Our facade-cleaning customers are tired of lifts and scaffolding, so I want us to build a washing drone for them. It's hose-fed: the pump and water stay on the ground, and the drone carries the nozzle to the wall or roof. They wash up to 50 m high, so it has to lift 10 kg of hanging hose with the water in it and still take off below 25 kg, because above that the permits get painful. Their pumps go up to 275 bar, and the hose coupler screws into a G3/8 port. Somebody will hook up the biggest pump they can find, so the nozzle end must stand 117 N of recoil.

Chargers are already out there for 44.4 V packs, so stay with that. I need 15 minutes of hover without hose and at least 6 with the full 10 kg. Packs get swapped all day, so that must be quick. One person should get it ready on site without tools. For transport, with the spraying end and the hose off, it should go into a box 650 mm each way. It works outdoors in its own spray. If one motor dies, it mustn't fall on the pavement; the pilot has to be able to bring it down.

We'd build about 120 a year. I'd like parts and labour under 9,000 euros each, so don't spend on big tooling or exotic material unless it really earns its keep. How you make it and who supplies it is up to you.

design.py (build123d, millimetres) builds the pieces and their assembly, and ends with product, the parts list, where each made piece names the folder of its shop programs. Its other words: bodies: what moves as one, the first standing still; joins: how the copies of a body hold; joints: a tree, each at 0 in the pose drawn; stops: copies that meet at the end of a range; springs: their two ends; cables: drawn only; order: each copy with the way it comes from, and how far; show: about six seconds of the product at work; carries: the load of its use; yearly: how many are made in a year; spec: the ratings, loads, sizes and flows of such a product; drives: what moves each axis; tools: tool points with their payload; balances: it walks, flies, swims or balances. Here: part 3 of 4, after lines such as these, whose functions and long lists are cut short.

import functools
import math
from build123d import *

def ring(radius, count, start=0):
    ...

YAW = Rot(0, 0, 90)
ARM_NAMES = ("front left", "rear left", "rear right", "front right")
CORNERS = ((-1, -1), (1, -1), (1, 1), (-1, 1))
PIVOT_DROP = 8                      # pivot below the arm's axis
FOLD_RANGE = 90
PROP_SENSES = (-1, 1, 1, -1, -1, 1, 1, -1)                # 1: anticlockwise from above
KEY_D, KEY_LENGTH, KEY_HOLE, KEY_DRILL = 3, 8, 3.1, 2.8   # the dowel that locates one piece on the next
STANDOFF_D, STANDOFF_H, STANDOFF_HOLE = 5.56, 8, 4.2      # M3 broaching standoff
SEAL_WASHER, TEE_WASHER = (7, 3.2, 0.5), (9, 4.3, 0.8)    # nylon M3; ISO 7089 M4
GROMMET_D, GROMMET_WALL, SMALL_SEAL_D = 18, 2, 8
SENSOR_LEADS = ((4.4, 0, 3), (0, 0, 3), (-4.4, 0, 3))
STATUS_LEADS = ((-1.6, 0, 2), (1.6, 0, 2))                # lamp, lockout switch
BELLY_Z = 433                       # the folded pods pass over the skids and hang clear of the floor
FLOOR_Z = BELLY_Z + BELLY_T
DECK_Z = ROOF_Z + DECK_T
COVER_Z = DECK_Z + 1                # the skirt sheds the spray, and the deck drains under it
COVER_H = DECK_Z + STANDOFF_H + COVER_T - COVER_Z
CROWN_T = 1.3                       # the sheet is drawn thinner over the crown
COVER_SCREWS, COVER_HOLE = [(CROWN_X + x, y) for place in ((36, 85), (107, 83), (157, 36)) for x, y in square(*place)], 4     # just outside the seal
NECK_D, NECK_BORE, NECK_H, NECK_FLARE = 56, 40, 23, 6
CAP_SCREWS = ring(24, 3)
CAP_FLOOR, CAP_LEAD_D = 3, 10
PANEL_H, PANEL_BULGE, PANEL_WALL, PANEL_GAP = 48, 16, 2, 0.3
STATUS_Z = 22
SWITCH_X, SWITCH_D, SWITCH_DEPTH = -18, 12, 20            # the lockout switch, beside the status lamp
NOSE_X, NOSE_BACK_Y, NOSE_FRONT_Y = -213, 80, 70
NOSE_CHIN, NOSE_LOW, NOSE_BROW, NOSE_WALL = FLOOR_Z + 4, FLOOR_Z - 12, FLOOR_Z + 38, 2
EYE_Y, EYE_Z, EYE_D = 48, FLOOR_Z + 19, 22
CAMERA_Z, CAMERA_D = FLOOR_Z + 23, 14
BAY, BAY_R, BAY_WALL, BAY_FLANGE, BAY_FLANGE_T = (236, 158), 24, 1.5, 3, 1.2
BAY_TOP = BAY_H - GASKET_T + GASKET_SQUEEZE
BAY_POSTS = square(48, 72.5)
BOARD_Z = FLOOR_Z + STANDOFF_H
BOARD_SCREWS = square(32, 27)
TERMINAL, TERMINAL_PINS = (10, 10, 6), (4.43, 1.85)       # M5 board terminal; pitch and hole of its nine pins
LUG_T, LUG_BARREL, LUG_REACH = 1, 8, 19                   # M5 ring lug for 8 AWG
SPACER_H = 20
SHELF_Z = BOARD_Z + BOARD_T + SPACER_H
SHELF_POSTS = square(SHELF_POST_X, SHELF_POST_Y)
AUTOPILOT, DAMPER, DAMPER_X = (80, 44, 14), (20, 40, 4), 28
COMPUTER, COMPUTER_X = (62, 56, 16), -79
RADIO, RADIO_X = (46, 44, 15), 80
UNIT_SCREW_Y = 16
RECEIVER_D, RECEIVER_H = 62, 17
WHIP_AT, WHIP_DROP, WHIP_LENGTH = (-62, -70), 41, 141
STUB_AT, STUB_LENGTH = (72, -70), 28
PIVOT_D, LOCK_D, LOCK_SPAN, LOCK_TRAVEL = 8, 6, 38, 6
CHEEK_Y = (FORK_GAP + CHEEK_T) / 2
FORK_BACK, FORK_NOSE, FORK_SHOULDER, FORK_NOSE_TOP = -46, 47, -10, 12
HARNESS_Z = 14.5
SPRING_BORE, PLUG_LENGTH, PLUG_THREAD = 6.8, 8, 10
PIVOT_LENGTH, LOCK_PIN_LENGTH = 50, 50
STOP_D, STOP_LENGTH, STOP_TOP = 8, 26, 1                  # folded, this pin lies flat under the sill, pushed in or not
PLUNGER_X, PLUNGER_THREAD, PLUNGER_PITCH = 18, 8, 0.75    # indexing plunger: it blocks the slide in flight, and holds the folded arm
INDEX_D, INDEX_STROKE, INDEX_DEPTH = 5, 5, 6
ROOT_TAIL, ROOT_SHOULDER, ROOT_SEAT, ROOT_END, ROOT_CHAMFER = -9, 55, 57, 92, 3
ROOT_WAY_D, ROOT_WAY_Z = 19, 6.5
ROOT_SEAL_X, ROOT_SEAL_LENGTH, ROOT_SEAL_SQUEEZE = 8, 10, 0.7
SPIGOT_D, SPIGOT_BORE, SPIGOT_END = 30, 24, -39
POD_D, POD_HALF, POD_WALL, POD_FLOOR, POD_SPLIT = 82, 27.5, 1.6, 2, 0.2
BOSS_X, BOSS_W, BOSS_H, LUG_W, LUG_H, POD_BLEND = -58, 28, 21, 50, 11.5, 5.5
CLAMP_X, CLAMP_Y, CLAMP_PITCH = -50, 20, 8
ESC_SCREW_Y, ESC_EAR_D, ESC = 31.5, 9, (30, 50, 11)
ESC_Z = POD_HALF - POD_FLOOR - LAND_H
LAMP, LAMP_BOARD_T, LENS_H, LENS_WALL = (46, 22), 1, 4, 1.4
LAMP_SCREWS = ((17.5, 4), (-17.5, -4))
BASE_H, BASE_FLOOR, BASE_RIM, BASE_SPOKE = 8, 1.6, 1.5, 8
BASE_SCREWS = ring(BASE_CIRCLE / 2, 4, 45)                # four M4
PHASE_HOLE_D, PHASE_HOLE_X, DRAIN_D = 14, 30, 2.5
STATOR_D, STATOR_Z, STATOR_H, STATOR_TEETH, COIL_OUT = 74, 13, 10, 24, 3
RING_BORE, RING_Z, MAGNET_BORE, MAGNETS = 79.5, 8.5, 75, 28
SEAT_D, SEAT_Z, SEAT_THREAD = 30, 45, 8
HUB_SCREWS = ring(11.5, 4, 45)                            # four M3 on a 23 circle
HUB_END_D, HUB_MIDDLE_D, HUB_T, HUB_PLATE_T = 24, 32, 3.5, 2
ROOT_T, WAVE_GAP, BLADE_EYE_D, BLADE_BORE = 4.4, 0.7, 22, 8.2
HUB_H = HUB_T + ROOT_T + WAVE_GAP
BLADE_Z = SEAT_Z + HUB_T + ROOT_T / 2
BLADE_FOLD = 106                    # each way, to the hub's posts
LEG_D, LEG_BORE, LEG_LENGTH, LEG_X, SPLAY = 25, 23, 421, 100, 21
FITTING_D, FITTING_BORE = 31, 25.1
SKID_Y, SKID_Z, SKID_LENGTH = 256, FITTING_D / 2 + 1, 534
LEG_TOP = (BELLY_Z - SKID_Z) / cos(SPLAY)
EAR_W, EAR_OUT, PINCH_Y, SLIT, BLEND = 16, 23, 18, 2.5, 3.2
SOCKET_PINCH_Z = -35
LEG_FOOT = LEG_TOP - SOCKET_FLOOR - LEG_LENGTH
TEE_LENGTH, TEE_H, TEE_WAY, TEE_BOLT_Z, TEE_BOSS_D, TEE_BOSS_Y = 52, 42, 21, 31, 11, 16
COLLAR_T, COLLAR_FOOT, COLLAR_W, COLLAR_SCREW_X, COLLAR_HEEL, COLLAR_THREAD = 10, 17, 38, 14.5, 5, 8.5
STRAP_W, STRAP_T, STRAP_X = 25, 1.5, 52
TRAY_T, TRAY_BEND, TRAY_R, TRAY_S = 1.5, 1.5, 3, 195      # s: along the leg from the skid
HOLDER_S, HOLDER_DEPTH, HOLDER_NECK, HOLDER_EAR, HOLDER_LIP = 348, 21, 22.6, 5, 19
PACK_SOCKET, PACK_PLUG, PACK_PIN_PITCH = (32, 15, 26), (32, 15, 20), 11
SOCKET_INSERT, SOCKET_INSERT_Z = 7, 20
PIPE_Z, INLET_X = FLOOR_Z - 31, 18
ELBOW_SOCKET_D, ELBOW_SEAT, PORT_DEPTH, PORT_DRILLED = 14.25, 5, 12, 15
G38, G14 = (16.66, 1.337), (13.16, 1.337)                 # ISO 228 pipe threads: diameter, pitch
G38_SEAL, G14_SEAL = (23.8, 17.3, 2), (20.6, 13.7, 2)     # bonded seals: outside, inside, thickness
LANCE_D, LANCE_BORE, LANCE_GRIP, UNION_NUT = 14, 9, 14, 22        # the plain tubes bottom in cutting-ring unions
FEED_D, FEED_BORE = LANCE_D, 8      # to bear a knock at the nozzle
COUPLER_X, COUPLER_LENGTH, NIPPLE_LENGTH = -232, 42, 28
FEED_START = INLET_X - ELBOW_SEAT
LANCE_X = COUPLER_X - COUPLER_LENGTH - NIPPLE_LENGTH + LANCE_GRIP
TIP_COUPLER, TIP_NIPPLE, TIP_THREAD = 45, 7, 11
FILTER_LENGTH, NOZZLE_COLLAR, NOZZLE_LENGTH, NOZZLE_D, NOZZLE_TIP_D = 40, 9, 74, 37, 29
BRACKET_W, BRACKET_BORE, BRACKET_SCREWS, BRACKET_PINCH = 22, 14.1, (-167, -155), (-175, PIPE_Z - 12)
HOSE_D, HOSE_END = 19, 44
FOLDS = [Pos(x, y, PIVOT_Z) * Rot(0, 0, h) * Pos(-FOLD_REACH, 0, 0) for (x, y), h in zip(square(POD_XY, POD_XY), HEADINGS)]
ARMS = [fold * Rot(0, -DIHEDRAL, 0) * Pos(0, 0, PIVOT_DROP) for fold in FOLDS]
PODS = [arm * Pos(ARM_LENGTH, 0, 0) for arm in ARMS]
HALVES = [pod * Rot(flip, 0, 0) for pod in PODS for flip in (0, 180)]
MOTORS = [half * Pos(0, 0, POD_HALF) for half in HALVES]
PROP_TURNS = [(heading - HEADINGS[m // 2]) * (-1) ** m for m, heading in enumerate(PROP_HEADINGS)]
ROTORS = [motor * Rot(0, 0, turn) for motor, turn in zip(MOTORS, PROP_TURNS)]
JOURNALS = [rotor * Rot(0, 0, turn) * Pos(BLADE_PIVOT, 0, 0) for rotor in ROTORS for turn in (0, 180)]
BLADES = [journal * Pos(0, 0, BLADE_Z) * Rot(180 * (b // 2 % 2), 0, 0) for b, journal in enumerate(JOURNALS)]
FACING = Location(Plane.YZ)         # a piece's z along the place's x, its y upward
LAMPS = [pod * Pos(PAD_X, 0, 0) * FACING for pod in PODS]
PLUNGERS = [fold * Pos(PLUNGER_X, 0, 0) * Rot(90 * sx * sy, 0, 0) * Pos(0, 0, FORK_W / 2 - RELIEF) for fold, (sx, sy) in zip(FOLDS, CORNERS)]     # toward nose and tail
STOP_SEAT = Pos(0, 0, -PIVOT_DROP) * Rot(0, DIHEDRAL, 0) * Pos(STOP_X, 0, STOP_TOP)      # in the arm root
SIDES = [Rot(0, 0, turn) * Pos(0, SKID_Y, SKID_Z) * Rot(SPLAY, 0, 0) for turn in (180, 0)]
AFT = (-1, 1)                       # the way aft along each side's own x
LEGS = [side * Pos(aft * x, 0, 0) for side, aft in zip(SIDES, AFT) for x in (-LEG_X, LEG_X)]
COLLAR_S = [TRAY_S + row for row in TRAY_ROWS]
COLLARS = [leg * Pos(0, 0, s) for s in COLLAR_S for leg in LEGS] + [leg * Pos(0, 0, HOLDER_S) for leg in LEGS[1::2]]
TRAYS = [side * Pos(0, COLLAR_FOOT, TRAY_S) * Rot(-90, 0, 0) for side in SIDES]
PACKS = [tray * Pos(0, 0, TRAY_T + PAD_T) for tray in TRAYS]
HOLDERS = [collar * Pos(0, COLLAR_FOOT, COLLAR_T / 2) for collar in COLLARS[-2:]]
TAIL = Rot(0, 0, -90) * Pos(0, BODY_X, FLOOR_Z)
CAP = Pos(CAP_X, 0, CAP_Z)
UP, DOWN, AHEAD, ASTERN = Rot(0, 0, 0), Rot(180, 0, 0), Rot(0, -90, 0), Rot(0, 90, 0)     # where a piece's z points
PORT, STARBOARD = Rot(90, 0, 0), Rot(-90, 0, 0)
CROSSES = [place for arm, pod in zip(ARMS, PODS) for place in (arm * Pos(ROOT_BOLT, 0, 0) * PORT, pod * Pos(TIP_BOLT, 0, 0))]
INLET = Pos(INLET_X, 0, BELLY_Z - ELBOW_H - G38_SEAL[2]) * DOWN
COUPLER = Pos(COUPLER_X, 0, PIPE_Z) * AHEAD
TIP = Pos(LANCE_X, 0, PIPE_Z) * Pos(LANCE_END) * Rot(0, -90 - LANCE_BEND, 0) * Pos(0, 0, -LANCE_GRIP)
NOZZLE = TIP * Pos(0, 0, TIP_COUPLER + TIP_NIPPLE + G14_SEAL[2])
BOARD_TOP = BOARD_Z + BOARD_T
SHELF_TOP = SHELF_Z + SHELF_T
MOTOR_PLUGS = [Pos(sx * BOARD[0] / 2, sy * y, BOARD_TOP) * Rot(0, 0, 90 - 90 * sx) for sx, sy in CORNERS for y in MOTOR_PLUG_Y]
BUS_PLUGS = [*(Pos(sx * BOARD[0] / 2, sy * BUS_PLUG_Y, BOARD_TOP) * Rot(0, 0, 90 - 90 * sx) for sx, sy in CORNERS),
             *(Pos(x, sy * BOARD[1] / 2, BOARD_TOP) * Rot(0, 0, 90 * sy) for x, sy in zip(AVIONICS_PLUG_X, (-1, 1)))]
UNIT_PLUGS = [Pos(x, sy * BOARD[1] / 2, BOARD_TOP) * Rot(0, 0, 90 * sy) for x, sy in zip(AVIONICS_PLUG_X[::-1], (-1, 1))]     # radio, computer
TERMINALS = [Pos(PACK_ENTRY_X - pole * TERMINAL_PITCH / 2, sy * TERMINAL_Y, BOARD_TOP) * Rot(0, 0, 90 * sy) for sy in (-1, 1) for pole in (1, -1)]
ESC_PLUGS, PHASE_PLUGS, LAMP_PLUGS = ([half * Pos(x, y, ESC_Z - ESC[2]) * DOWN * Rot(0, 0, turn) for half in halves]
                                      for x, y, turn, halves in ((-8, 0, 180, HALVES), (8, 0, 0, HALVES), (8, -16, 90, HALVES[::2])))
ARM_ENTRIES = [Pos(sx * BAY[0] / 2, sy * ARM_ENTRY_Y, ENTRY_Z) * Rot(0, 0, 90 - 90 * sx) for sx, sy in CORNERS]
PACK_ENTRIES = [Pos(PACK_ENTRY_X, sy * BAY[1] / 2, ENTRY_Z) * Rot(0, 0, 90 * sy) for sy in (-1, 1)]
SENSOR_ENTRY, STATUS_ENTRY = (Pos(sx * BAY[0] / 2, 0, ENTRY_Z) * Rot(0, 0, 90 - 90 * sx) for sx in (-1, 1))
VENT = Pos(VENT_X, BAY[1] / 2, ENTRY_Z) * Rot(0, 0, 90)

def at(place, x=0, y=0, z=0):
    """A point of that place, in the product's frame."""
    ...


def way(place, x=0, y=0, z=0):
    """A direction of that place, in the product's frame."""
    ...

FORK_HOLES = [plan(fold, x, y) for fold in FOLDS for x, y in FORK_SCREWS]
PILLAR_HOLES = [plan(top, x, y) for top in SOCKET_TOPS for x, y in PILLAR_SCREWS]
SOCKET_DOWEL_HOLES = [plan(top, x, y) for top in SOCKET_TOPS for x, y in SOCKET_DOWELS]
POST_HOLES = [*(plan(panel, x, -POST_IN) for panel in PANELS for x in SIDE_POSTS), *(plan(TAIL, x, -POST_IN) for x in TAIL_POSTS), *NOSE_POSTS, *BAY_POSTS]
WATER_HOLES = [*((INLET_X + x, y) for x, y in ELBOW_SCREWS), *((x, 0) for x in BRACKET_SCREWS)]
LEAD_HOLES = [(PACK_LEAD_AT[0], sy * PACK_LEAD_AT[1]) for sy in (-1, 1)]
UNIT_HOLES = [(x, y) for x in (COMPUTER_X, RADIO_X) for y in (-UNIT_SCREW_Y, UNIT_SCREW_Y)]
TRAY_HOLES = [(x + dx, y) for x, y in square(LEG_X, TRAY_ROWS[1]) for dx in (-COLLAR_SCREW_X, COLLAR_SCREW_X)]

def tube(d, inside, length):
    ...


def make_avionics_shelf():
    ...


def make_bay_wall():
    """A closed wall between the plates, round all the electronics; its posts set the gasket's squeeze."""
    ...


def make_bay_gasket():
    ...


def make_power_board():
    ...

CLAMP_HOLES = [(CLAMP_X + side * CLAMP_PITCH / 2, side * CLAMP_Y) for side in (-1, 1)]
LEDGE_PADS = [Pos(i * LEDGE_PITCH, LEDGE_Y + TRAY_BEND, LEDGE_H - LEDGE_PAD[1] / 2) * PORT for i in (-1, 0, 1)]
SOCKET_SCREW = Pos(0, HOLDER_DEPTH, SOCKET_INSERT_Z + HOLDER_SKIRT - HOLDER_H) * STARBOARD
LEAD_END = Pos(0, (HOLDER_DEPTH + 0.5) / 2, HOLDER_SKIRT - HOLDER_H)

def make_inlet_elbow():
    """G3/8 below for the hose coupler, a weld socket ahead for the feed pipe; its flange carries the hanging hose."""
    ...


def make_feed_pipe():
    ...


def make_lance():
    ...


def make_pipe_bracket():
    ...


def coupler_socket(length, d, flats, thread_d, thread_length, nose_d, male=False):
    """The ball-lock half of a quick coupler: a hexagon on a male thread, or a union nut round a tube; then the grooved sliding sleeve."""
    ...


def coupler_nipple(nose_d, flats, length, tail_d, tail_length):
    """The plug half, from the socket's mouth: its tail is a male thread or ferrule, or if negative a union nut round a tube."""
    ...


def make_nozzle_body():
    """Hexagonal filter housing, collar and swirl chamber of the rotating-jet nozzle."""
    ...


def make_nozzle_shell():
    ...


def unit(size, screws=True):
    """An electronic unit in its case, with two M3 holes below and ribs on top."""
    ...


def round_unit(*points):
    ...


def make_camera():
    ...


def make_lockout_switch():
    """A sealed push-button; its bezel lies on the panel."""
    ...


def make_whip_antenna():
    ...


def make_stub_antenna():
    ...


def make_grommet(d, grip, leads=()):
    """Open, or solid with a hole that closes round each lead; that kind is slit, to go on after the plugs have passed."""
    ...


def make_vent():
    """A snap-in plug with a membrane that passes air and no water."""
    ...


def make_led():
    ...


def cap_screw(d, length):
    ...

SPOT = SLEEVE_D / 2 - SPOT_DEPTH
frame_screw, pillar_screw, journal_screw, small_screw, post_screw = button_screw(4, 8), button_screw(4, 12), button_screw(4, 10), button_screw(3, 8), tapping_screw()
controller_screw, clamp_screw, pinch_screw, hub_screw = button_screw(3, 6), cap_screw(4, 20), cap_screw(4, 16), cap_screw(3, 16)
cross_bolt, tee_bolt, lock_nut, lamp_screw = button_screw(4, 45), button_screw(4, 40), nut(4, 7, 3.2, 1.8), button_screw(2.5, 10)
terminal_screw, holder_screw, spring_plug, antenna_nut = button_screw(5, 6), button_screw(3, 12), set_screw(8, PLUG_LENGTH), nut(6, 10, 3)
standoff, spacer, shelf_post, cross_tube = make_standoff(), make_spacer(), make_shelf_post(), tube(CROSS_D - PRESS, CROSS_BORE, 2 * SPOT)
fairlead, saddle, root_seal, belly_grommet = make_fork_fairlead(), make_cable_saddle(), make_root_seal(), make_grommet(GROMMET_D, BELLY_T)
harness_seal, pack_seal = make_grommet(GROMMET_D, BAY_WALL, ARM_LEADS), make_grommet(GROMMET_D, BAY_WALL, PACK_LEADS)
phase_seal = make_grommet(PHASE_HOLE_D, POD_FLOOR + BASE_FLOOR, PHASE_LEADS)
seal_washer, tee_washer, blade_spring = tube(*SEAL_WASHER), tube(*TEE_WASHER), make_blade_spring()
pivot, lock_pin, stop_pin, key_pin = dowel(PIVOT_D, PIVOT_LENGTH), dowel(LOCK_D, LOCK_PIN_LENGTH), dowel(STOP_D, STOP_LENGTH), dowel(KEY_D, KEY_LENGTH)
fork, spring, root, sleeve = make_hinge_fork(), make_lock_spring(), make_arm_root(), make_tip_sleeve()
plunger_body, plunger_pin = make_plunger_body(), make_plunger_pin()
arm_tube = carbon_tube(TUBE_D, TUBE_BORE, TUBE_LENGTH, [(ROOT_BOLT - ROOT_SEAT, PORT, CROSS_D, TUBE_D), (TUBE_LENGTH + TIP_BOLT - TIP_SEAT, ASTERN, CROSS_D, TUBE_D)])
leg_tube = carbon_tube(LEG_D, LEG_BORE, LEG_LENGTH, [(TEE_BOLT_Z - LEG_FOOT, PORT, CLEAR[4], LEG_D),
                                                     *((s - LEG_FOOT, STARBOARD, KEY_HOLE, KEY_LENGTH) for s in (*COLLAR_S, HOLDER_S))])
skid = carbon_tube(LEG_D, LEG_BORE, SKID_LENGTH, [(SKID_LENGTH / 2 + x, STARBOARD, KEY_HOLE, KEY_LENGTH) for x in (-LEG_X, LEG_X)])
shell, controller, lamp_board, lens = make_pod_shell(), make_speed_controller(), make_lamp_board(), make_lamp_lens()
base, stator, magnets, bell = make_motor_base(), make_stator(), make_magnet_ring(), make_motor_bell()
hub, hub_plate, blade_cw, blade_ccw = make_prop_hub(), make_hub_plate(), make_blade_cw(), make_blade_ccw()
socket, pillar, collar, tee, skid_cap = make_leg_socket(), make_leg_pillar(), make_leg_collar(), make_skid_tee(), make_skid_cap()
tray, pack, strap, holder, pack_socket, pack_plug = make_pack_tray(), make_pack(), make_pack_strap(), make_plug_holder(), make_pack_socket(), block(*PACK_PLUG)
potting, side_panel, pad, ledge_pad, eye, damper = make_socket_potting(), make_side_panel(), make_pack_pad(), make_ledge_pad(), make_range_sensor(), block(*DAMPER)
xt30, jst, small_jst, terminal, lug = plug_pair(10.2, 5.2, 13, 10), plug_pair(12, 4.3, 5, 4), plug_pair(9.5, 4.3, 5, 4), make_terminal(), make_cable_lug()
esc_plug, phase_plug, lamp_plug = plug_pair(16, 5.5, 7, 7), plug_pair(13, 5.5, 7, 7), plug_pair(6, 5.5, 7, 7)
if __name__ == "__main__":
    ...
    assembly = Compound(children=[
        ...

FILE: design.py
        *[YAW * Pos(x, y, BELLY_Z - KEY_LENGTH / 2) * key_pin for x, y in SOCKET_DOWEL_HOLES],  # Socket dowel
        *[YAW * Pos(x, y, BELLY_Z) * DOWN * post_screw for x, y in POST_HOLES],  # Panel screw
        *[YAW * Pos(x, y, DECK_Z) * post_screw for x, y in POST_HOLES],  # Panel screw
        *[YAW * CAP * Pos(x, y, -CROWN_T) * DOWN * post_screw for x, y in CAP_SCREWS],  # Panel screw
        *[YAW * Pos(x, y, FLOOR_Z) * standoff for x, y in BOARD_SCREWS],  # Standoff
        *[YAW * Pos(x, y, DECK_Z) * standoff for x, y in COVER_SCREWS],  # Standoff
        *[YAW * Pos(x, y, COVER_Z + COVER_H) * seal_washer for x, y in COVER_SCREWS],  # Cover washer
        *[YAW * Pos(x, y, COVER_Z + COVER_H + SEAL_WASHER[2]) * small_screw for x, y in COVER_SCREWS],  # Cover screw
        *[YAW * fold * Pos(FORK_BACK, 0, HARNESS_Z) * AHEAD * fairlead for fold in FOLDS],  # Fork fairlead
        *[YAW * Pos(x, y, BELLY_Z) * DOWN * belly_grommet for x, y in LEAD_HOLES],  # Belly grommet

        YAW * Pos(0, 0, FLOOR_Z) * make_bay_wall(),  # Bay wall
        YAW * Pos(0, 0, FLOOR_Z + BAY_TOP) * make_bay_gasket(),  # Bay gasket
        *[YAW * place * FACING * harness_seal for place in [*ARM_ENTRIES, *(pod * Pos(SPIGOT_END, 0, 0) for pod in PODS)]],  # Harness seal
        *[YAW * entry * FACING * pack_seal for entry in PACK_ENTRIES],  # Pack lead seal
        YAW * SENSOR_ENTRY * FACING * make_grommet(GROMMET_D, BAY_WALL, SENSOR_LEADS),  # Sensor lead seal
        YAW * STATUS_ENTRY * FACING * make_grommet(SMALL_SEAL_D, BAY_WALL, STATUS_LEADS),  # Status lead seal
        YAW * VENT * FACING * make_vent(),  # Bay vent

        YAW * Pos(0, 0, BOARD_Z) * make_power_board(),  # Power board
        *[YAW * place * xt30 for place in MOTOR_PLUGS],  # Motor connector
        *[YAW * place * terminal for place in TERMINALS],  # Supply terminal
        *[YAW * place * Pos(0, 0, TERMINAL[2]) * lug for place in TERMINALS],  # Cable lug
        *[YAW * place * Pos(0, 0, TERMINAL[2] + LUG_T) * terminal_screw for place in TERMINALS],  # Terminal screw
        *[YAW * place * jst for place in BUS_PLUGS],  # Bus connector
        *[YAW * place * small_jst for place in UNIT_PLUGS],  # Unit connector
        *[YAW * Pos(x, y, BOARD_TOP) * spacer for x, y in BOARD_SCREWS],  # Spacer
        *[YAW * Pos(x, y, FLOOR_Z) * shelf_post for x, y in SHELF_POSTS],  # Shelf post
        *[YAW * Pos(x, y) * end * frame_screw for end in (Pos(0, 0, BELLY_Z) * DOWN, Pos(0, 0, SHELF_TOP)) for x, y in SHELF_POSTS],  # Post screw
        YAW * Pos(0, 0, SHELF_Z) * make_avionics_shelf(),  # Avionics shelf
        *[YAW * Pos(x, y, SHELF_TOP) * small_screw for x, y in BOARD_SCREWS],  # Shelf screw
        *[YAW * Pos(x, y, SHELF_Z) * DOWN * small_screw for x, y in UNIT_HOLES],  # Shelf screw
        *[YAW * Pos(x, 0, SHELF_TOP) * damper for x in (-DAMPER_X, DAMPER_X)],  # Damper pad
        YAW * Pos(0, 0, SHELF_TOP + DAMPER[2]) * unit(AUTOPILOT, False),  # Flight controller
        YAW * Pos(COMPUTER_X, 0, SHELF_TOP) * unit(COMPUTER),  # Companion computer
        YAW * Pos(RADIO_X, 0, SHELF_TOP) * unit(RADIO),  # Radio
        YAW * CAP * Pos(0, 0, NECK_H + CAP_FLOOR) * round_unit((0, 0), (RECEIVER_D / 2, 0), (RECEIVER_D / 2, RECEIVER_H - 4), (RECEIVER_D / 2 - 4, RECEIVER_H), (0, RECEIVER_H)),  # Satellite receiver
        *[YAW * Pos(NOSE_X, y, EYE_Z) * AHEAD * eye for y in (-EYE_Y, EYE_Y)],  # Range sensor
        YAW * Pos(NOSE_X + NOSE_WALL, 0, CAMERA_Z) * AHEAD * make_camera(),  # Camera
        YAW * TAIL * Pos(0, PANEL_BULGE - PANEL_WALL - 1, STATUS_Z) * STARBOARD * make_led(),  # Status lamp
        YAW * TAIL * Pos(SWITCH_X, PANEL_BULGE, STATUS_Z) * STARBOARD * make_lockout_switch(),  # Lockout switch
        YAW * Pos(*WHIP_AT, BELLY_Z) * make_whip_antenna(),  # Whip antenna
        YAW * Pos(*STUB_AT, BELLY_Z) * make_stub_antenna(),  # Stub antenna
        *[YAW * Pos(x, y, FLOOR_Z) * antenna_nut for x, y in (WHIP_AT, STUB_AT)],  # Antenna nut

        *[YAW * fold * fork for fold in FOLDS],  # Hinge fork
        *[YAW * fold * Pos(0, -PIVOT_LENGTH / 2, 0) * STARBOARD * pivot for fold in FOLDS],  # Pivot pin
        *[YAW * fold * Pos(FORK_BACK + PLUG_LENGTH, y, 0) * ASTERN * spring for fold in FOLDS for y in (-CHEEK_Y, CHEEK_Y)],  # Lock spring
        *[YAW * fold * Pos(FORK_BACK, y, 0) * AHEAD * spring_plug for fold in FOLDS for y in (-CHEEK_Y, CHEEK_Y)],  # Spring plug
        *[YAW * place * plunger_body for place in PLUNGERS],  # Plunger body
        *[YAW * place * plunger_pin for place in PLUNGERS],  # Plunger pin
        *[YAW * arm * root for arm in ARMS],  # Arm root
        *[YAW * arm * STOP_SEAT * DOWN * stop_pin for arm in ARMS],  # Stop pin
        *[YAW * arm * Pos(ROOT_SEAL_X, 0, ROOT_WAY_Z) * FACING * root_seal for arm in ARMS],  # Root seal
        *[YAW * arm * saddle for arm in ARMS],  # Cable saddle
        *[YAW * arm * Pos(LOCK_SPAN, -LOCK_PIN_LENGTH / 2, -PIVOT_DROP) * STARBOARD * lock_pin for arm in ARMS],  # Lock pin
        *[YAW * arm * Pos(ROOT_SEAT, 0, 0) * ASTERN * arm_tube for arm in ARMS],  # Arm tube
        *[YAW * pod * sleeve for pod in PODS],  # Tip sleeve
        *[YAW * place * Pos(0, 0, -SPOT) * cross_tube for place in CROSSES],  # Cross tube
        *[YAW * place * Pos(0, 0, SPOT) * cross_bolt for place in CROSSES],  # Cross bolt
        *[YAW * place * Pos(0, 0, -SPOT) * DOWN * lock_nut for place in CROSSES],  # Lock nut

        *[YAW * half * shell for half in HALVES],  # Pod shell
        *[YAW * half * Pos(CLAMP_X, 0, BOSS_H - KEY_LENGTH) * key_pin for half in HALVES],  # Key pin
        *[YAW * half * Pos(x, y, LUG_H) * clamp_screw for half in HALVES for x, y in CLAMP_HOLES],  # Clamp screw
        *[YAW * half * Pos(0, 0, ESC_Z) * controller for half in HALVES],  # Speed controller
        *[YAW * place * esc_plug for place in ESC_PLUGS],  # Controller plug
        *[YAW * place * phase_plug for place in PHASE_PLUGS],  # Phase plug
        *[YAW * place * lamp_plug for place in LAMP_PLUGS],  # Lamp plug
        *[YAW * half * Pos(x, y, ESC_Z - 2) * DOWN * controller_screw for half in HALVES for x, y in ring(ESC_SCREW_Y, 2, 90)],  # Controller screw
        *[YAW * lamp * lamp_board for lamp in LAMPS],  # Lamp board
        *[YAW * lamp * Pos(0, 0, LAMP_BOARD_T) * lens for lamp in (LAMPS[0], LAMPS[3])],  # Green lens
        *[YAW * lamp * Pos(0, 0, LAMP_BOARD_T) * lens for lamp in (LAMPS[1], LAMPS[2])],  # Red lens
        *[YAW * lamp * Pos(x, y, LAMP_BOARD_T + LENS_H) * lamp_screw for lamp in LAMPS for x, y in LAMP_SCREWS],  # Lamp screw

        *[YAW * motor * base for motor in MOTORS],  # Motor base
        *[YAW * motor * Pos(x, y, -POD_FLOOR) * DOWN * frame_screw for motor in MOTORS for x, y in BASE_SCREWS],  # Motor screw with thread lock
        *[YAW * motor * Pos(PHASE_HOLE_X, 0, -POD_FLOOR) * DOWN * phase_seal for motor in MOTORS],  # Phase lead seal
        *[YAW * motor * Pos(0, 0, STATOR_Z) * stator for motor in MOTORS],  # Motor stator
        *[YAW * rotor * Pos(0, 0, RING_Z) * magnets for rotor in ROTORS],  # Motor rotor
        *[YAW * rotor * bell for rotor in ROTORS],  # Motor bell

        *[YAW * rotor * Pos(0, 0, SEAT_Z) * hub for rotor in ROTORS],  # Prop hub
        *[YAW * rotor * Pos(0, 0, SEAT_Z + HUB_H) * hub_plate for rotor in ROTORS],  # Hub plate
        *[YAW * rotor * Pos(x, y, SEAT_Z + HUB_H + HUB_PLATE_T) * hub_screw for rotor in ROTORS for x, y in HUB_SCREWS],  # Hub screw
        *[YAW * place * blade_cw for b, place in enumerate(BLADES) if PROP_SENSES[b // 2] < 0],  # Propeller blade CW
        *[YAW * place * blade_ccw for b, place in enumerate(BLADES) if PROP_SENSES[b // 2] > 0],  # Propeller blade CCW
        *[YAW * journal * Pos(0, 0, BLADE_Z + ROOT_T / 2) * blade_spring for journal in JOURNALS],  # Blade spring
        *[YAW * journal * Pos(0, 0, SEAT_Z + HUB_H + HUB_PLATE_T) * journal_screw for journal in JOURNALS],  # Journal screw

        *[YAW * leg * Pos(0, 0, LEG_TOP) * socket for leg in LEGS],  # Leg socket
        *[YAW * leg * Pos(0, 0, LEG_FOOT) * leg_tube for leg in LEGS],  # Leg tube
        *[YAW * leg * tee for leg in LEGS],  # Skid tee
        *[YAW * leg * Pos(0, FITTING_D / 2, 0) * PORT * key_pin for leg in LEGS],  # Tee pin
        *[YAW * leg * Pos(0, 0, TEE_BOLT_Z) * side * Pos(0, 0, TEE_BOSS_Y) * tee_washer for side in (STARBOARD, PORT) for leg in LEGS],  # Tee washer
        *[YAW * leg * Pos(0, TEE_BOSS_Y + TEE_WASHER[2], TEE_BOLT_Z) * STARBOARD * tee_bolt for leg in LEGS],  # Tee bolt
        *[YAW * leg * Pos(0, -TEE_BOSS_Y - TEE_WASHER[2], TEE_BOLT_Z) * PORT * lock_nut for leg in LEGS],  # Lock nut
        *[YAW * side * Pos(-SKID_LENGTH / 2, 0, 0) * ASTERN * skid for side in SIDES],  # Skid
        *[YAW * side * Rot(-SPLAY, 0, 0) * Rot(0, 0, turn) * Pos(SKID_LENGTH / 2, 0, 0) * FACING * skid_cap for side in SIDES for turn in (180, 0)],  # Skid cap
        *[YAW * place * collar for place in COLLARS],  # Leg collar
        *[YAW * place * Pos(0, COLLAR_FOOT, 0) * PORT * key_pin for place in COLLARS],  # Collar pin
        *[YAW * leg * Pos(EAR_W / 2, -PINCH_Y, LEG_TOP + SOCKET_PINCH_Z) * ASTERN * pinch_screw for leg in LEGS],  # Pinch screw
        *[YAW * place * Pos(EAR_W / 2, -PINCH_Y, 0) * ASTERN * pinch_screw for place in COLLARS],  # Pinch screw
        YAW * Pos(BRACKET_PINCH[0], -BRACKET_W / 2, BRACKET_PINCH[1]) * PORT * cap_screw(4, 20),  # Bracket screw
        *[YAW * place * tray for place in TRAYS],  # Pack tray
        *[YAW * place * Pos(x, y, TRAY_T) * small_screw for place in TRAYS for x, y in TRAY_HOLES],  # Tray screw
        *[YAW * place * Pos(0, 0, TRAY_T) * pad for place in TRAYS],  # Pack pad
        *[YAW * place * seat * ledge_pad for place in TRAYS for seat in LEDGE_PADS],  # Ledge pad
        *[YAW * place * pack for place in PACKS],  # Battery pack
        *[YAW * place * Pos(x, 0, 0) * strap for place in PACKS for x in (-STRAP_X, STRAP_X)],  # Pack strap
        *[YAW * place * holder for place in HOLDERS],  # Plug holder
        *[YAW * place * Pos(x, HOLDER_EAR, -COLLAR_T / 2) * STARBOARD * holder_screw for place in HOLDERS for x in (-COLLAR_SCREW_X, COLLAR_SCREW_X)],  # Holder screw
        *[YAW * place * LEAD_END * pack_socket for place in HOLDERS],  # Pack socket
        *[YAW * place * potting for place in HOLDERS],  # Socket potting
        *[YAW * place * SOCKET_SCREW * small_screw for place in HOLDERS],  # Socket screw
        *[YAW * place * LEAD_END * Pos(0, 0, -PACK_PLUG[2]) * pack_plug for place in HOLDERS],  # Pack plug

        YAW * Pos(INLET_X, 0, BELLY_Z) * make_inlet_elbow(),  # Inlet elbow
        YAW * INLET * DOWN * tube(*G38_SEAL),  # Inlet seal
        YAW * INLET * coupler_socket(COUPLER_LENGTH, 24, 22, G38[0], PORT_DEPTH, 14, male=True),  # Hose coupler
        YAW * INLET * Pos(0, 0, COUPLER_LENGTH) * coupler_nipple(14, 19, 10, 21, HOSE_END - 10),  # Hose nipple
        YAW * Pos(FEED_START, 0, PIPE_Z) * AHEAD * make_feed_pipe(),  # Feed pipe
        YAW * make_pipe_bracket(),  # Pipe bracket
        YAW * COUPLER * coupler_socket(COUPLER_LENGTH, 24, UNION_NUT, FEED_D, LANCE_GRIP, 14),  # Lance coupler
        YAW * COUPLER * Pos(0, 0, COUPLER_LENGTH) * coupler_nipple(14, 19, NIPPLE_LENGTH, LANCE_D, -LANCE_GRIP),  # Lance nipple
        YAW * Pos(LANCE_X, 0, PIPE_Z) * make_lance(),  # Lance
        YAW * TIP * coupler_socket(TIP_COUPLER, 23, UNION_NUT, LANCE_D, LANCE_GRIP, 11),  # Tip coupler
        YAW * TIP * Pos(0, 0, TIP_COUPLER) * coupler_nipple(11, 19, TIP_NIPPLE, G14[0], TIP_THREAD),  # Tip nipple
        YAW * NOZZLE * DOWN * tube(*G14_SEAL),  # Nozzle seal
        YAW * NOZZLE * make_nozzle_body(),  # Nozzle body
        YAW * NOZZLE * Pos(0, 0, FILTER_LENGTH + NOZZLE_COLLAR) * make_nozzle_shell(),  # Nozzle shell
    ])


# ================================================================ product
def made(folder, material, finish):
    return {"folder": folder, "material": material, "finish": finish}


def bought(name, finish, material=None, grams=None, threads=None):
    facts = {"bought": name, "finish": finish, "material": material, "grams": grams, "threads": threads}
    return {key: value for key, value in facts.items() if value}


def stainless(name):
    return bought(name, "stainless steel", "stainless steel 304")


def rubber(name, grams):
    return bought(name, "black rubber", "rubber EPDM", grams)


def hard_dowel(d, length):
    return bought(f"hardened dowel pin {d} x {length}, ISO 8734", "stainless steel", "stainless steel 420")


def thread(male, d, pitch, z0, z1, x=0, y=0):
    return {"male": male, "d": d, "pitch": pitch, "from": [x, y, z0], "to": [x, y, z1]}


def copies(name, index=0, each=1, after=0):
    """The index-th set of a piece's copies, each to a set, past the first ones."""
    return [f"{name}-{after + index * each + i + 1}" for i in range(each)]


def one(name, index=0):
    return f"{name}-{index + 1}"


def put(what, place, x=0, y=0, z=0, travel=30):
    """A step of the assembly: it comes from that direction of the place."""
    return {"put": [what] if isinstance(what, str) else what, "from": way(place, x, y, z), "travel": travel}


def first(what):
    return {"put": [what]}


def group(name, *steps):
    return {"group": name, "steps": list(steps)}


ALU, ANODISED, YELLOW, CARBON = "aluminium 6061-T6", "black anodised", "#f5dd1e plastic", "#25282b plastic"
FRAME_STOCK = ALU
MOTOR = "sealed brushless outrunner motor 82 x 45, stator 74 x 10, 100 rpm/V, 44.4 V 1100 W, sensorless, potted and balanced, IP55"
CONTROLLER = "potted ESC motor driver 12S 40 A, PWM, IP67, with keyed plugs and a 12 V lamp output"
PLUNGER = "indexing plunger M8 x 0.75, pin 5, with rest position"
NOZZLE_UNIT = "rotating-jet nozzle with inlet filter, orifice 1.0, G1/4, 275 bar"
PACK_PAIR = "anti-spark connector pair with 7 mm contacts, data pins and sealing ring, 100 A, 150 A for 30 s, IP67 when mated"
HOSE_COUPLER, LANCE_COUPLER, NOZZLE_COUPLER = (f"quick coupler {ends}, 275 bar" for ends in (
    "3/8 in, G3/8 to hose", "3/8 in, cutting-ring unions for tube 14", "1/4 in, cutting-ring union for tube 14 to G1/4"))
UNIT_THREADS = [thread(False, 3, 0.5, 0, 8, y=y) for y in (-UNIT_SCREW_Y, UNIT_SCREW_Y)]

PIECES = {
    "Lower plate": made("lower_plate", FRAME_STOCK, ANODISED),
    "Upper plate": made("upper_plate", FRAME_STOCK, ANODISED),
    "Leg pillar": made("leg_pillar", ALU, ANODISED),
    "Avionics shelf": made("avionics_shelf", ALU, ANODISED),
    "Shelf post": made("shelf_post", ALU, "aluminium"),
    "Pack tray": made("pack_tray", "aluminium 5052-H32", ANODISED),
    "Bay wall": made("bay_wall", "ASA", "black paint"),
    "Bay gasket": made("bay_gasket", "foam", "black foam"),
    "Hatch rim": made("hatch_rim", "ASA", "black plastic"),
    "Cover gasket": made("cover_gasket", "foam", "black foam"),
    "Pack pad": made("pack_pad", "foam", "black foam"),
    "Ledge pad": made("ledge_pad", "foam", "black foam"),
    "Cover": made("cover", "ASA", YELLOW),
    "Cap base": made("cap_base", "ASA", YELLOW),
    "Cap": made("cap", "ASA", YELLOW),
    "Side panel": made("side_panel", "ASA", YELLOW),
    "Tail panel": made("tail_panel", "ASA", YELLOW),
    "Nose": made("nose", "ASA", "black plastic"),
    "Power board": made("power_board", "FR4", "green"),
    "Hinge fork": made("hinge_fork", "aluminium 7075-T6", ANODISED),
    "Fork fairlead": made("fork_fairlead", "ASA", "black plastic"),
    "Cable saddle": made("cable_saddle", "ASA", "black plastic"),
    "Lock spring": made("lock_spring", "stainless steel 304", "stainless steel"),
    "Arm root": made("arm_root", ALU, ANODISED),
    "Tip sleeve": made("tip_sleeve", ALU, ANODISED),
    "Pod shell": made("pod_shell", ALU, ANODISED),
    "Lamp board": made("lamp_board", "FR4", "black"),
    "Green lens": made("lamp_lens", "PC", "#19c864 plastic"),
    "Red lens": made("lamp_lens", "PC", "#e8323c plastic"),
    "Prop hub": made("prop_hub", ALU, ANODISED),
    "Hub plate": made("hub_plate", ALU, ANODISED),
    "Leg socket": made("leg_socket", ALU, ANODISED),
    "Leg collar": made("leg_collar", ALU, ANODISED),
    "Skid tee": made("skid_tee", "PA6-GF30", "black plastic"),
    "Plug holder": made("plug_holder", "ASA", "black plastic"),
    "Inlet elbow": made("inlet_elbow", "stainless steel 316", "stainless steel"),
    "Pipe bracket": made("pipe_bracket", ALU, ANODISED),
    "Feed pipe": made("feed_pipe", "stainless steel 316", "stainless steel"),
    "Lance": made("lance", "stainless steel 316", "stainless steel"),     # etched just behind the nozzle's coupler: NOZZLE BORE MAX 1.0 mm

    # the three tubes come cut and cross-drilled from their maker
    "Arm tube": bought("carbon fibre tube 35 x 32", CARBON, "carbon fibre", 67),
    "Leg tube": bought("carbon fibre tube 25 x 23", CARBON, "carbon fibre", 49),
    "Skid": bought("carbon fibre tube 25 x 23, long", CARBON, "carbon fibre", 63),
    "Skid cap": rubber("tube foot 25 with sole", 7),
    "Belly grommet": rubber("slit cable grommet 18 x 14 for 2 mm", 1),
    "Root seal": rubber("slit sealing plug 20.4 x 10 for a 19 bore and six leads, IP66", 3.2),
    "Harness seal": rubber("slit sealing grommet 18 for six leads, IP66", 1.4),
    "Pack lead seal": rubber("slit sealing grommet 18 for 2 x 6.5 and 2.4, IP66", 1.3),
    "Sensor lead seal": rubber("slit sealing grommet 18 for 3 x 3, IP66", 1.6),
    "Status lead seal": rubber("slit sealing grommet 8 for two leads, IP66", 0.4),
    "Phase lead seal": rubber("slit sealing grommet 14 for 3 x 2.6, IP66", 1.2),
    "Bay vent": bought("snap-in membrane vent 8, IP67", "black plastic", "PA6", 0.5),
    "Plunger body": bought(PLUNGER, "stainless steel", "stainless steel 303", 6, [thread(True, PLUNGER_THREAD, PLUNGER_PITCH, 0, -INDEX_STROKE)]),
    "Plunger pin": bought(PLUNGER, "stainless steel", "stainless steel 303", 10),
    "Propeller blade CW": bought("folding propeller blade 26.5 in, clockwise, carbon composite, in balanced pairs", "#1c1f22 plastic", "carbon fibre", 36),
    "Propeller blade CCW": bought("folding propeller blade 26.5 in, anticlockwise, carbon composite, in balanced pairs", "#1c1f22 plastic", "carbon fibre", 36),
    "Blade spring": {**bought("curved spring washer 8.4 x 16 x 0.5, 200 N/mm", "stainless steel", "stainless spring steel 301"), "flexible": True},
    "Motor base": bought(MOTOR, "aluminium", "aluminium", 40, [thread(False, 4, 0.7, 0, BASE_H, x, y) for x, y in BASE_SCREWS]),
    "Motor stator": bought(MOTOR, "copper", "electrical steel M270-35A", 125),
    "Motor rotor": bought(MOTOR, "black paint", "steel", 80),
    "Motor bell": bought(MOTOR, "aluminium", "aluminium", 40, [thread(False, 3, 0.5, SEAT_Z, SEAT_Z - SEAT_THREAD, x, y) for x, y in HUB_SCREWS]),
    "Speed controller": bought(CONTROLLER, "black plastic", "aluminium", 38),
    # each socket on a controller and the plug in it are drawn as one piece
    "Controller plug": bought(CONTROLLER, "#e0b020 plastic", "PA6", 3),
    "Phase plug": bought(CONTROLLER, "#e0b020 plastic", "PA6", 3),
    "Lamp plug": bought(CONTROLLER, "white plastic", "PA6", 0.5),
    "Battery pack": bought("lithium polymer battery 12S 44.4 V 8 Ah with protection, thermistor and current meter", "#6d757c plastic", "plastic", 2200),
    "Pack strap": bought("hook-and-loop strap 25 with buckle", "black fabric", "fabric", 12),
    # the plug belongs to the pack's lead, and is put in with its socket
    "Pack socket": bought(PACK_PAIR, "black plastic", "PA6", 17, [{"male": False, "d": 3, "pitch": 0.5, "from": [0, PACK_SOCKET[1] / 2, SOCKET_INSERT_Z],
                                                                   "to": [0, PACK_SOCKET[1] / 2 - SOCKET_INSERT, SOCKET_INSERT_Z]}]),
    "Pack plug": bought(PACK_PAIR, "#e0b020 plastic", "PA6", 14),
    "Socket potting": bought("polyurethane potting resin", "black plastic", "polyurethane resin", 3.5),
    "Supply terminal": bought("board terminal M5, tinned brass, 160 A", "tin", "brass C360", 5, [thread(False, 5, 0.8, TERMINAL[2], 0)]),
    "Cable lug": bought("ring lug M5 for 8 AWG, tinned copper", "tin", "copper", 3),
    # each socket on the board and the plug in it are drawn as one piece
    "Motor connector": bought("XT30PW socket with plug, 30 A", "#e0b020 plastic", "PA6", 3),
    "Bus connector": bought("JST GH 6-way socket with plug", "white plastic", "PA6", 1),
    "Unit connector": bought("JST GH 4-way socket with plug", "white plastic", "PA6", 0.7),     # 12 V: the flight controller's leads don't fit it
    "Flight controller": bought("flight controller with IMU and barometer, two 5 V inputs, safety-switch input, 2.5 W", "#e07818 plastic", "plastic", 60),
    "Damper pad": bought("self-adhesive damper pad 20 x 40 x 4", "grey foam", "foam", 1),
    "Companion computer": bought("companion computer 12 V 6 W", "black paint", "aluminium", 75, UNIT_THREADS),
    "Radio": bought("control and video radio 12 V 4 W", "dark grey paint", "aluminium", 55, UNIT_THREADS),
    "Satellite receiver": bought("GNSS receiver with compass, 5 V", "black plastic", "plastic", 45),
    "Range sensor": bought("lidar range sensor 5 V, 12 m, IP67", "#59666f plastic", "aluminium", 20),
    "Camera": bought("camera 19 x 19, 5 V, IP67", "black plastic", "plastic", 9),
    "Status lamp": bought("LED 5", "#19c864 plastic"),
    "Lockout switch": bought("sealed momentary push-button 12, IP67", "#e8323c plastic", "plastic", 5),
    "Whip antenna": bought("elbow whip antenna with bulkhead stud", "black plastic", "plastic", 16, [thread(True, 6, 1, 0, 9)]),
    "Stub antenna": bought("stub antenna with bulkhead stud", "black plastic", "plastic", 8, [thread(True, 6, 1, 0, 9)]),
    "Standoff": bought("broaching standoff M3 x 8 with knurled shank", "stainless steel", "stainless steel 303", 1.2, [thread(False, 3, 0.5, STANDOFF_H, -1.5)]),
    "Spacer": bought("hexagon spacer M3 x 20, male and female", "aluminium", "aluminium", 1.4, [thread(True, 3, 0.5, 0, -7), thread(False, 3, 0.5, SPACER_H, SPACER_H - 8)]),
    "Inlet seal": stainless("bonded seal G3/8, steel ring with NBR lip"),
    "Nozzle seal": stainless("bonded seal G1/4, steel ring with NBR lip"),
    "Hose coupler": bought(HOSE_COUPLER, "stainless steel", "stainless steel 304", 85, [thread(True, *G38, 0, -PORT_DEPTH)]),
    "Hose nipple": bought(HOSE_COUPLER, "stainless steel", "stainless steel 304", 60),
    # each union's nut and cutting ring are drawn as one with its coupler
    "Lance coupler": bought(LANCE_COUPLER, "stainless steel", "stainless steel 304", 85),
    "Lance nipple": bought(LANCE_COUPLER, "stainless steel", "stainless steel 304", 55),
    "Tip coupler": bought(NOZZLE_COUPLER, "stainless steel", "stainless steel 304", 75),
    "Tip nipple": bought(NOZZLE_COUPLER, "stainless steel", "stainless steel 304", 24, [thread(True, *G14, TIP_NIPPLE, TIP_NIPPLE + TIP_THREAD)]),
    "Nozzle body": bought(NOZZLE_UNIT, "brass", "brass CW617N", 160, [thread(False, *G14, 0, 11)]),
    "Nozzle shell": bought(NOZZLE_UNIT, "black plastic", "PA6", 35),

    # Screws in metal, the plungers and the spring plugs are set with medium thread lock, which also seals the threads into the dry bay.
    # Lamp, cover, holder and socket screws have a dry nylon patch in its place, since the liquid cracks polycarbonate and ASA.
    # Root and tip sleeve are bonded to the tube in a jig that holds pivot and rotor axis square; the cross tubes keep them so.
    # The epoxy also seals the carbon's cut ends, and the root's drain is kept open.
    "Cross tube": bought("spacer tube 6 x 4.2 x 39", "aluminium", ALU),
    "Frame screw": stainless("ISO7380 M4x8"),
    "Post screw": stainless("ISO7380 M4x8"),
    "Pillar screw": stainless("ISO7380 M4x12"),
    "Terminal screw": stainless("ISO7380 M5x6"),
    "Socket screw": stainless("ISO7380 M3x8"),
    "Journal screw": stainless("ISO7380 M4x10"),
    "Panel screw": stainless("TAPPING 2.9x13"),
    "Cover screw": stainless("ISO7380 M3x8"),
    "Shelf screw": stainless("ISO7380 M3x8"),
    "Controller screw": stainless("ISO7380 M3x6"),
    "Holder screw": stainless("ISO7380 M3x12"),
    "Lamp screw": stainless("ISO7380 M2.5x10"),
    "Cross bolt": stainless("ISO7380 M4x45"),
    "Tee bolt": stainless("ISO7380 M4x40"),
    "Motor screw with thread lock": stainless("ISO7380 M4x8"),
    "Clamp screw": stainless("ISO4762 M4x20"),
    "Bracket screw": stainless("ISO4762 M4x20"),
    "Pinch screw": stainless("ISO4762 M4x16"),            # tightened to 1.2 N m on the carbon tube
    "Hub screw": stainless("ISO4762 M3x16"),
    "Tray screw": stainless("ISO7380 M3x8"),
    "Spring plug": stainless("ISO4026 M8x8"),
    "Lock nut": stainless("ISO10511 M4"),
    "Antenna nut": stainless("ISO4035 M6"),
    "Tee washer": stainless("ISO7089 M4"),
    "Cover washer": bought("NYLON M3", "black plastic"),
    "Pivot pin": hard_dowel(PIVOT_D, PIVOT_LENGTH),
    "Lock pin": hard_dowel(LOCK_D, LOCK_PIN_LENGTH),
    "Stop pin": hard_dowel(STOP_D, STOP_LENGTH),
    **dict.fromkeys(("Key pin", "Fork dowel", "Socket dowel", "Collar pin", "Tee pin"), stainless("ISO2338 3x8")),
}

ROTOR_NAMES = [f"{arm} {level} rotor" for arm in ARM_NAMES for level in ("upper", "lower")]
BLADE_NAMES = [f"{rotor[:-6]} blade {letter}" for rotor in ROTOR_NAMES for letter in "AB"]
BLADE_COPIES = [one("Propeller blade " + ("CCW" if sense > 0 else "CW"), 2 * PROP_SENSES[:m].count(sense) + i) for m, sense in enumerate(PROP_SENSES) for i in (0, 1)]
LENS_COPIES = ("Green lens-1", "Red lens-1", "Red lens-2", "Green lens-2")
PARK_SKEW = 6                       # the lower blades point past the legs
PARKED = [-turn % 180 - 90 - m % 2 * PARK_SKEW * math.prod(CORNERS[m // 2]) for m, turn in enumerate(PROP_TURNS)]     # each hub across its arm
BLADES_IN = [sense * 90 * (1 if (turn + park) % 360 < 180 else -1) for turn, park in zip(PROP_TURNS, PARKED) for sense in (1, -1)]

BODIES, JOINTS, STOPS, SPRINGS, DRIVES, JOINS = {"frame": ["Lower plate-1"]}, [], [], [], [], []
for k, name in enumerate(ARM_NAMES):
    fold, pair = FOLDS[k], (2 * k, 2 * k + 1)
    BODIES[f"{name} arm"] = [LENS_COPIES[k], one("Harness seal", 4 + k), *(copy for piece, each in (
        ("Arm root", 1), ("Pivot pin", 1), ("Lock pin", 1), ("Stop pin", 1), ("Cable saddle", 1), ("Root seal", 1), ("Arm tube", 1), ("Tip sleeve", 1), ("Cross tube", 2), ("Cross bolt", 2),
        ("Lock nut", 2), ("Pod shell", 2), ("Key pin", 2), ("Clamp screw", 4), ("Speed controller", 2), ("Controller plug", 2), ("Phase plug", 2),
        ("Lamp plug", 1), ("Controller screw", 4), ("Lamp board", 1), ("Lamp screw", 2), ("Motor base", 2), ("Motor stator", 2),
        ("Motor screw with thread lock", 8), ("Phase lead seal", 2)) for copy in copies(piece, k, each))]
    BODIES[f"{name} plunger"] = [one("Plunger pin", k)]
    stowed = {**{ROTOR_NAMES[m]: PARKED[m] for m in pair}, **{BLADE_NAMES[b]: BLADES_IN[b] for b in range(4 * k, 4 * k + 4)},
              f"{name} plunger": INDEX_STROKE, f"{name} fold.slide": LOCK_TRAVEL}
    JOINTS += [{"name": f"{name} plunger", "type": "slide", "on": "frame", "moves": f"{name} plunger", "at": at(PLUNGERS[k]), "axis": way(PLUNGERS[k], z=1),
                "range": [0, INDEX_STROKE], "holds_by": [one("Plunger pin", k), one("Plunger body", k)]},
               {"name": f"{name} fold", "type": "turn-slide", "on": "frame", "moves": f"{name} arm", "at": at(fold), "axis": way(fold, x=-1), "about": way(fold, y=1),
                "range": {"slide": [0, LOCK_TRAVEL], "turn": [0, FOLD_RANGE]}, "after": stowed, "holds_by": [one("Lock pin", k), one("Hinge fork", k)]}]
    STOPS += [*({"joint": f"{name} {joint}", "at": end, "between": [one(pin, k), one("Hinge fork", k)]} for joint, end, pin in (
                  ("fold.slide", 0, "Lock pin"), ("fold.slide", LOCK_TRAVEL, "Pivot pin"), ("fold.turn", 0, "Lock pin"), ("fold.turn", FOLD_RANGE, "Stop pin"))),
              *({"joint": f"{name} plunger", "at": end, "between": [one("Plunger pin", k), one("Plunger body", k)]} for end in (0, INDEX_STROKE))]
    SPRINGS += [{"copy": copy, "from": ["frame", at(fold, FORK_BACK + PLUG_LENGTH, y)], "to": [f"{name} arm", at(fold, -PIVOT_D / 2, y)]}
                for copy, y in zip(copies("Lock spring", k, 2), (-CHEEK_Y, CHEEK_Y))]
    JOINS += [*([one(pin, k), one("Arm root", k), "press"] for pin in ("Pivot pin", "Lock pin", "Stop pin", "Root seal")),
              *([one(piece, k), one("Arm root", k), "glue"] for piece in ("Arm tube", "Cable saddle")), [one("Arm tube", k), one("Tip sleeve", k), "glue"],
              [one("Fork fairlead", k), one("Hinge fork", k), "glue"], [one("Harness seal", 4 + k), one("Tip sleeve", k), "snap"],
              *([copy, one("Hinge fork", k), "press"] for copy in copies("Fork dowel", k, 2)),
              *([one("Pod shell", m), one("Tip sleeve", k), "clamp"] for m in pair)]      # a bead of silicone closes the split between the shells

for m, name in enumerate(ROTOR_NAMES):
    BODIES[name] = [copy for piece, each in (("Motor bell", 1), ("Motor rotor", 1), ("Prop hub", 1), ("Hub plate", 1), ("Hub screw", 4), ("Journal screw", 2),
                                             ("Blade spring", 2)) for copy in copies(piece, m, each)]
    JOINTS.append({"name": name, "type": "hinge", "on": f"{ARM_NAMES[m // 2]} arm", "moves": name, "at": at(MOTORS[m], z=STATOR_Z), "axis": way(MOTORS[m], z=1)})
    DRIVES.append({"joint": name, "by": [one("Motor stator", m), one("Motor rotor", m)], "rated": 1.6, "peak": 2.5, "speed": 24000, "brake": False})
    JOINS += [[one("Key pin", m), one("Pod shell", m), "press"], [one("Phase lead seal", m), one("Motor base", m), "snap"]]

for b, name in enumerate(BLADE_NAMES):
    BODIES[name] = [BLADE_COPIES[b]]
    JOINTS.append({"name": name, "type": "hinge", "on": ROTOR_NAMES[b // 2], "moves": name, "at": at(JOURNALS[b], z=BLADE_Z), "axis": way(JOURNALS[b], z=1),
                   "range": [-BLADE_FOLD, BLADE_FOLD], "holds_by": [one("Blade spring", b), BLADE_COPIES[b]]})

BAY_SEALS = [*copies("Harness seal", 0, 4), *copies("Pack lead seal", 0, 2), "Sensor lead seal-1", "Status lead seal-1", "Bay vent-1"]
BOARD_PARTS = copies("Motor connector", 0, 8) + copies("Supply terminal", 0, 4) + copies("Bus connector", 0, 6) + copies("Unit connector", 0, 2)
JOINS += [
    *([one("Standoff", i), "Lower plate-1" if i < len(BOARD_SCREWS) else "Upper plate-1", "press"] for i in range(len(BOARD_SCREWS + COVER_SCREWS))),
    *([copy, "Lower plate-1", "snap"] for copy in copies("Belly grommet", 0, 2)), *([copy, "Bay wall-1", "snap"] for copy in BAY_SEALS),
    ["Bay wall-1", "Lower plate-1", "glue"], ["Bay gasket-1", "Bay wall-1", "glue"],     # the wall is bedded in sealant; its screws carry
    *([copy, "Power board-1", "solder"] for copy in BOARD_PARTS),
    *([pad, other, "glue"] for pad in copies("Damper pad", 0, 2) for other in ("Avionics shelf-1", "Flight controller-1")),
    *([copy, "Nose-1", "glue"] for copy in ("Range sensor-1", "Range sensor-2", "Camera-1")),
    *([f"{where} nipple-1", f"{where} coupler-1", "snap"] for where in ("Hose", "Lance", "Tip")),     # ball locks, freed by their sleeves
    ["Lance coupler-1", "Feed pipe-1", "crimp"], ["Lance nipple-1", "Lance-1", "crimp"], ["Tip coupler-1", "Lance-1", "crimp"],     # the nuts swage the cutting rings
    ["Nozzle shell-1", "Nozzle body-1", "press"],
    ["Status lamp-1", "Tail panel-1", "glue"], ["Lockout switch-1", "Tail panel-1", "glue"], ["Cover gasket-1", "Cover-1", "glue"],
    ["Hatch rim-1", "Upper plate-1", "glue"],             # bedded in elastic sealant
    ["Satellite receiver-1", "Cap base-1", "glue"], ["Cap-1", "Cap base-1", "glue"],     # a sealed unit, changed as one
    ["Pipe bracket-1", "Feed pipe-1", "clamp"],
    ["Feed pipe-1", "Inlet elbow-1", "weld"],             # a 3 mm TIG fillet all round, proof-tested at 410 bar
    ["Cap base-1", "Cover-1", "glue"], *([lens, one("Lamp board", k), "glue"] for k, lens in enumerate(LENS_COPIES)),     # a bead of sealant; the screws carry
    *([one(fitting, i), one("Leg tube", i % 4), "clamp"] for fitting, count in (("Leg socket", 4), ("Leg collar", 8)) for i in range(count)),
    *([one("Skid tee", i), other, "glue"] for i in range(4) for other in (one("Skid", i // 2), one("Tee pin", i))),
    *([one(pin, i), one(piece, i // each), "press"] for pin, piece, count, each in (("Socket dowel", "Leg socket", 8, 2), ("Collar pin", "Leg collar", len(COLLARS), 1)) for i in range(count)),
    *([one("Skid cap", i), one("Skid", i // 2), "press"] for i in range(4)),
    *([one("Pack strap", i), one(other, i // 2), "tie"] for i in range(4) for other in ("Battery pack", "Pack tray")),     # buckled and closed by hook and loop
    *([one("Leg collar", 8 + s), one("Leg tube", 2 * s + 1), "clamp"] for s in (0, 1)),
    *([one("Socket potting", s), one(other, s), "glue"] for s in (0, 1) for other in ("Plug holder", "Pack socket")),
    *([pad, one("Pack tray", s), "glue"] for s in (0, 1) for pad in (one("Pack pad", s), *copies("Ledge pad", s, len(LEDGE_PADS)))),
]


# ---------------------------------------------------------------- order of assembly
def power_unit(m):
    """A motor, screwed to its half of the pod, with its controller under it.

    The upper half also takes the lamp, which is plugged in while the cup is open; its one screw stays slack until the shells are clamped.
    """
    motor, k, upper = MOTORS[m], m // 2, m % 2 == 0
    controller = [*(one(part, m) for part in ("Speed controller", "Controller plug", "Phase plug")), *[one("Lamp plug", k)] * upper]
    lamp = [put(copy, motor, x=1) for copy in (one("Lamp board", k), LENS_COPIES[k], one("Lamp screw", m))] * upper
    return group(f"power unit {m + 1}", first(one("Pod shell", m)), put(one("Key pin", m), motor, z=1),
                 put([one(f"Motor {part}", m) for part in ("base", "stator", "rotor", "bell")], motor, z=1),
                 put(copies("Motor screw with thread lock", m, 4), motor, z=-1, travel=40), put(one("Phase lead seal", m), motor, z=-1, travel=40),
                 put(controller, motor, z=-1), put(copies("Controller screw", m, 2), motor, z=-1), *lamp)


def arm_steps(k):
    """The harness is pulled through the bonded boom before its seals go on; its service loops reach each shell while that stands 60 mm off."""
    arm, fold, name = ARMS[k], FOLDS[k], ARM_NAMES[k]
    crosses = [put(one(piece, i), CROSSES[i], z=side, travel=50) for i in (2 * k, 2 * k + 1) for piece, side in (("Cross tube", 1), ("Cross bolt", 1), ("Lock nut", -1))]
    return [
        power_unit(2 * k), power_unit(2 * k + 1),
        group(f"{name} boom", first(one("Arm root", k)), put(one("Stop pin", k), fold, z=-1),
              put(one("Arm tube", k), arm, x=1, travel=50), put(one("Tip sleeve", k), arm, x=1, travel=50), *crosses,
              put(one("Harness seal", 4 + k), arm, x=1), put(one("Root seal", k), arm, x=-1, travel=40), put(one("Cable saddle", k), arm, x=-1),
              put(f"@power unit {2 * k + 1}", arm, z=1, travel=60), put(f"@power unit {2 * k + 2}", arm, z=-1, travel=60),
              put(copies("Clamp screw", 2 * k, 2), arm, z=1, travel=40), put(copies("Clamp screw", 2 * k + 1, 2), arm, z=-1, travel=40),
              put(one("Lamp screw", 2 * k + 1), arm, x=1)),
        group(f"{name} wing", first(one("Hinge fork", k)), put(copies("Fork dowel", k, 2), fold, z=-1), put(one("Fork fairlead", k), fold, x=-1),
              put(f"@{name} boom", fold, x=1, travel=75), put([one("Pivot pin", k), one("Lock pin", k)], fold, y=1, travel=60),
              put(copies("Lock spring", k, 2), fold, x=-1, travel=50), put(copies("Spring plug", k, 2), fold, x=-1),
              put([one("Plunger body", k), one("Plunger pin", k)], PLUNGERS[k], z=1)),
        put(f"@{name} wing", UP, z=1, travel=60), put(copies("Frame screw", k, 4), UP, z=-1)]


def gear_steps(s):
    side, legs = SIDES[s], (2 * s, 2 * s + 1)
    rows = [legs, [4 + i for i in legs], [8 + s]]           # the collars, from the lowest up
    collars = [step for row, height in zip(rows, (*COLLAR_S, HOLDER_S)) for step in (
        put([one("Leg collar", i) for i in row], side, z=1, travel=round(LEG_TOP - height)), put([one("Collar pin", i) for i in row], side, y=1),
        put([one("Pinch screw", 4 + i) for i in row], side, x=1))]
    return [
        group(f"gear {s + 1}", first(one("Skid", s)),
              put(one("Skid tee", legs[0]), side, x=-AFT[s], travel=210), put(one("Skid tee", legs[1]), side, x=AFT[s], travel=210),
              put(copies("Tee pin", s, 2), side, y=1), put(one("Skid cap", legs[0]), side, x=-1), put(one("Skid cap", legs[1]), side, x=1),
              put(copies("Leg tube", s, 2), side, z=1), put(copies("Tee washer", s, 2), side, y=1), put(copies("Tee bolt", s, 2), side, y=1, travel=45),
              put(copies("Tee washer", s, 2, after=4), side, y=-1), put(copies("Lock nut", s, 2, after=8), side, y=-1), *collars,
              put(one("Pack tray", s), side, y=1), put(copies("Tray screw", s, len(TRAY_HOLES)), side, y=1),
              put([one("Pack pad", s), *copies("Ledge pad", s, len(LEDGE_PADS))], side, y=1, travel=40)),
        put(f"@gear {s + 1}", side, z=-1, travel=45), put(copies("Pinch screw", s, 2), side, x=1)]


def pack_lead_steps(s):
    """The lead is potted into its holder aside. Once that is on the leg, data plug and lugs go one by one through the bare holes in belly and wall."""
    side = SIDES[s]
    return [
        group(f"pack lead {s + 1}", first(one("Plug holder", s)), put([one("Pack socket", s), one("Pack plug", s)], side, z=-1, travel=55),
              put(one("Socket screw", s), side, y=1), {"put": [one("Socket potting", s)], "in_place": "poured"}),
        put(f"@pack lead {s + 1}", side, y=1), put(copies("Holder screw", s, 2), side, y=1),
        put(copies("Cable lug", s, 2), UP, z=1), put(copies("Terminal screw", s, 2), UP, z=1), put(one("Belly grommet", s), UP, z=-1)]


def propeller_steps(m):
    rotor = ROTORS[m]
    return [
        group(f"propeller {m + 1}", first(one("Prop hub", m)), put(BLADE_COPIES[2 * m:2 * m + 2], rotor, z=1), put(copies("Blade spring", m, 2), rotor, z=1),
              put(one("Hub plate", m), rotor, z=1), put(copies("Journal screw", m, 2), rotor, z=1)),
        put(f"@propeller {m + 1}", rotor, z=1), put(copies("Hub screw", m, 4), rotor, z=1)]


POSTS, PANEL_POSTS, DECK_SCREWS = len(POST_HOLES), len(POST_HOLES) - len(BAY_POSTS), len(FORK_HOLES + PILLAR_HOLES)
ORDER = [
    first("Lower plate-1"), put(copies("Standoff", 0, 4), UP, z=1),
    *(step for k in range(4) for step in arm_steps(k)),
    group("feed", first("Inlet elbow-1"), put("Feed pipe-1", UP, x=-1), put("Pipe bracket-1", UP, x=-1, travel=110)),
    put("@feed", UP, z=-1), put(copies("Frame screw", 0, len(WATER_HOLES), after=16 + DECK_SCREWS), UP, z=1), put("Bracket screw-1", UP, y=-1),
    *(group(f"socket {i + 1}", first(one("Leg socket", i)), put(copies("Socket dowel", i, 2), UP, z=1)) for i in range(4)),
    *(put(f"@socket {i + 1}", UP, z=-1) for i in range(4)), put(copies("Leg pillar", 0, 4), UP, z=1, travel=50), put(copies("Pillar screw", 0, 16), UP, z=1, travel=50),
    group("bay", first("Bay wall-1"), put("Bay gasket-1", UP, z=1), put("Bay vent-1", VENT, x=1)),
    put("@bay", UP, z=1, travel=60), put(copies("Panel screw", 0, len(BAY_POSTS), after=PANEL_POSTS), UP, z=-1, travel=80),
    put(["Whip antenna-1", "Stub antenna-1"], UP, z=-1, travel=60), put(copies("Antenna nut", 0, 2), UP, z=1, travel=50),
    group("board", first("Power board-1"), put(BOARD_PARTS, UP, z=1)),
    put("@board", UP, z=1, travel=60), put(copies("Spacer", 0, 4), UP, z=1),
    put(copies("Shelf post", 0, 4), UP, z=1, travel=50), put(copies("Post screw", 0, 4), UP, z=-1),
    *gear_steps(0), *gear_steps(1), *pack_lead_steps(0), *pack_lead_steps(1),        # a stand carries the frame until the upper plate is on
    group("avionics", first("Avionics shelf-1"), put(["Companion computer-1", "Radio-1", *copies("Damper pad", 0, 2)], UP, z=1),
          put(copies("Shelf screw", 1, 4), UP, z=-1), put("Flight controller-1", UP, z=1)),
    put("@avionics", UP, z=1), put(copies("Shelf screw", 0, 4) + copies("Post screw", 1, 4), UP, z=1),
    group("nose", first("Nose-1"), put("Camera-1", UP, x=1, travel=60), put(copies("Range sensor", 0, 2), UP, x=-1, travel=40)),
    group("tail", first("Tail panel-1"), put("Status lamp-1", UP, x=-1, travel=40), put("Lockout switch-1", UP, x=1)),
    put("@nose", UP, z=1, travel=60), put("@tail", UP, z=1, travel=60), put(copies("Side panel", 0, 2), UP, z=1, travel=60),
    put(copies("Panel screw", 0, PANEL_POSTS), UP, z=-1, travel=80),

    # the slit seals go in last, when every lead has passed the wall
    *(put(seal, entry, x=1, travel=15) for seal, entry in zip(BAY_SEALS, [*ARM_ENTRIES, *PACK_ENTRIES, SENSOR_ENTRY, STATUS_ENTRY])),
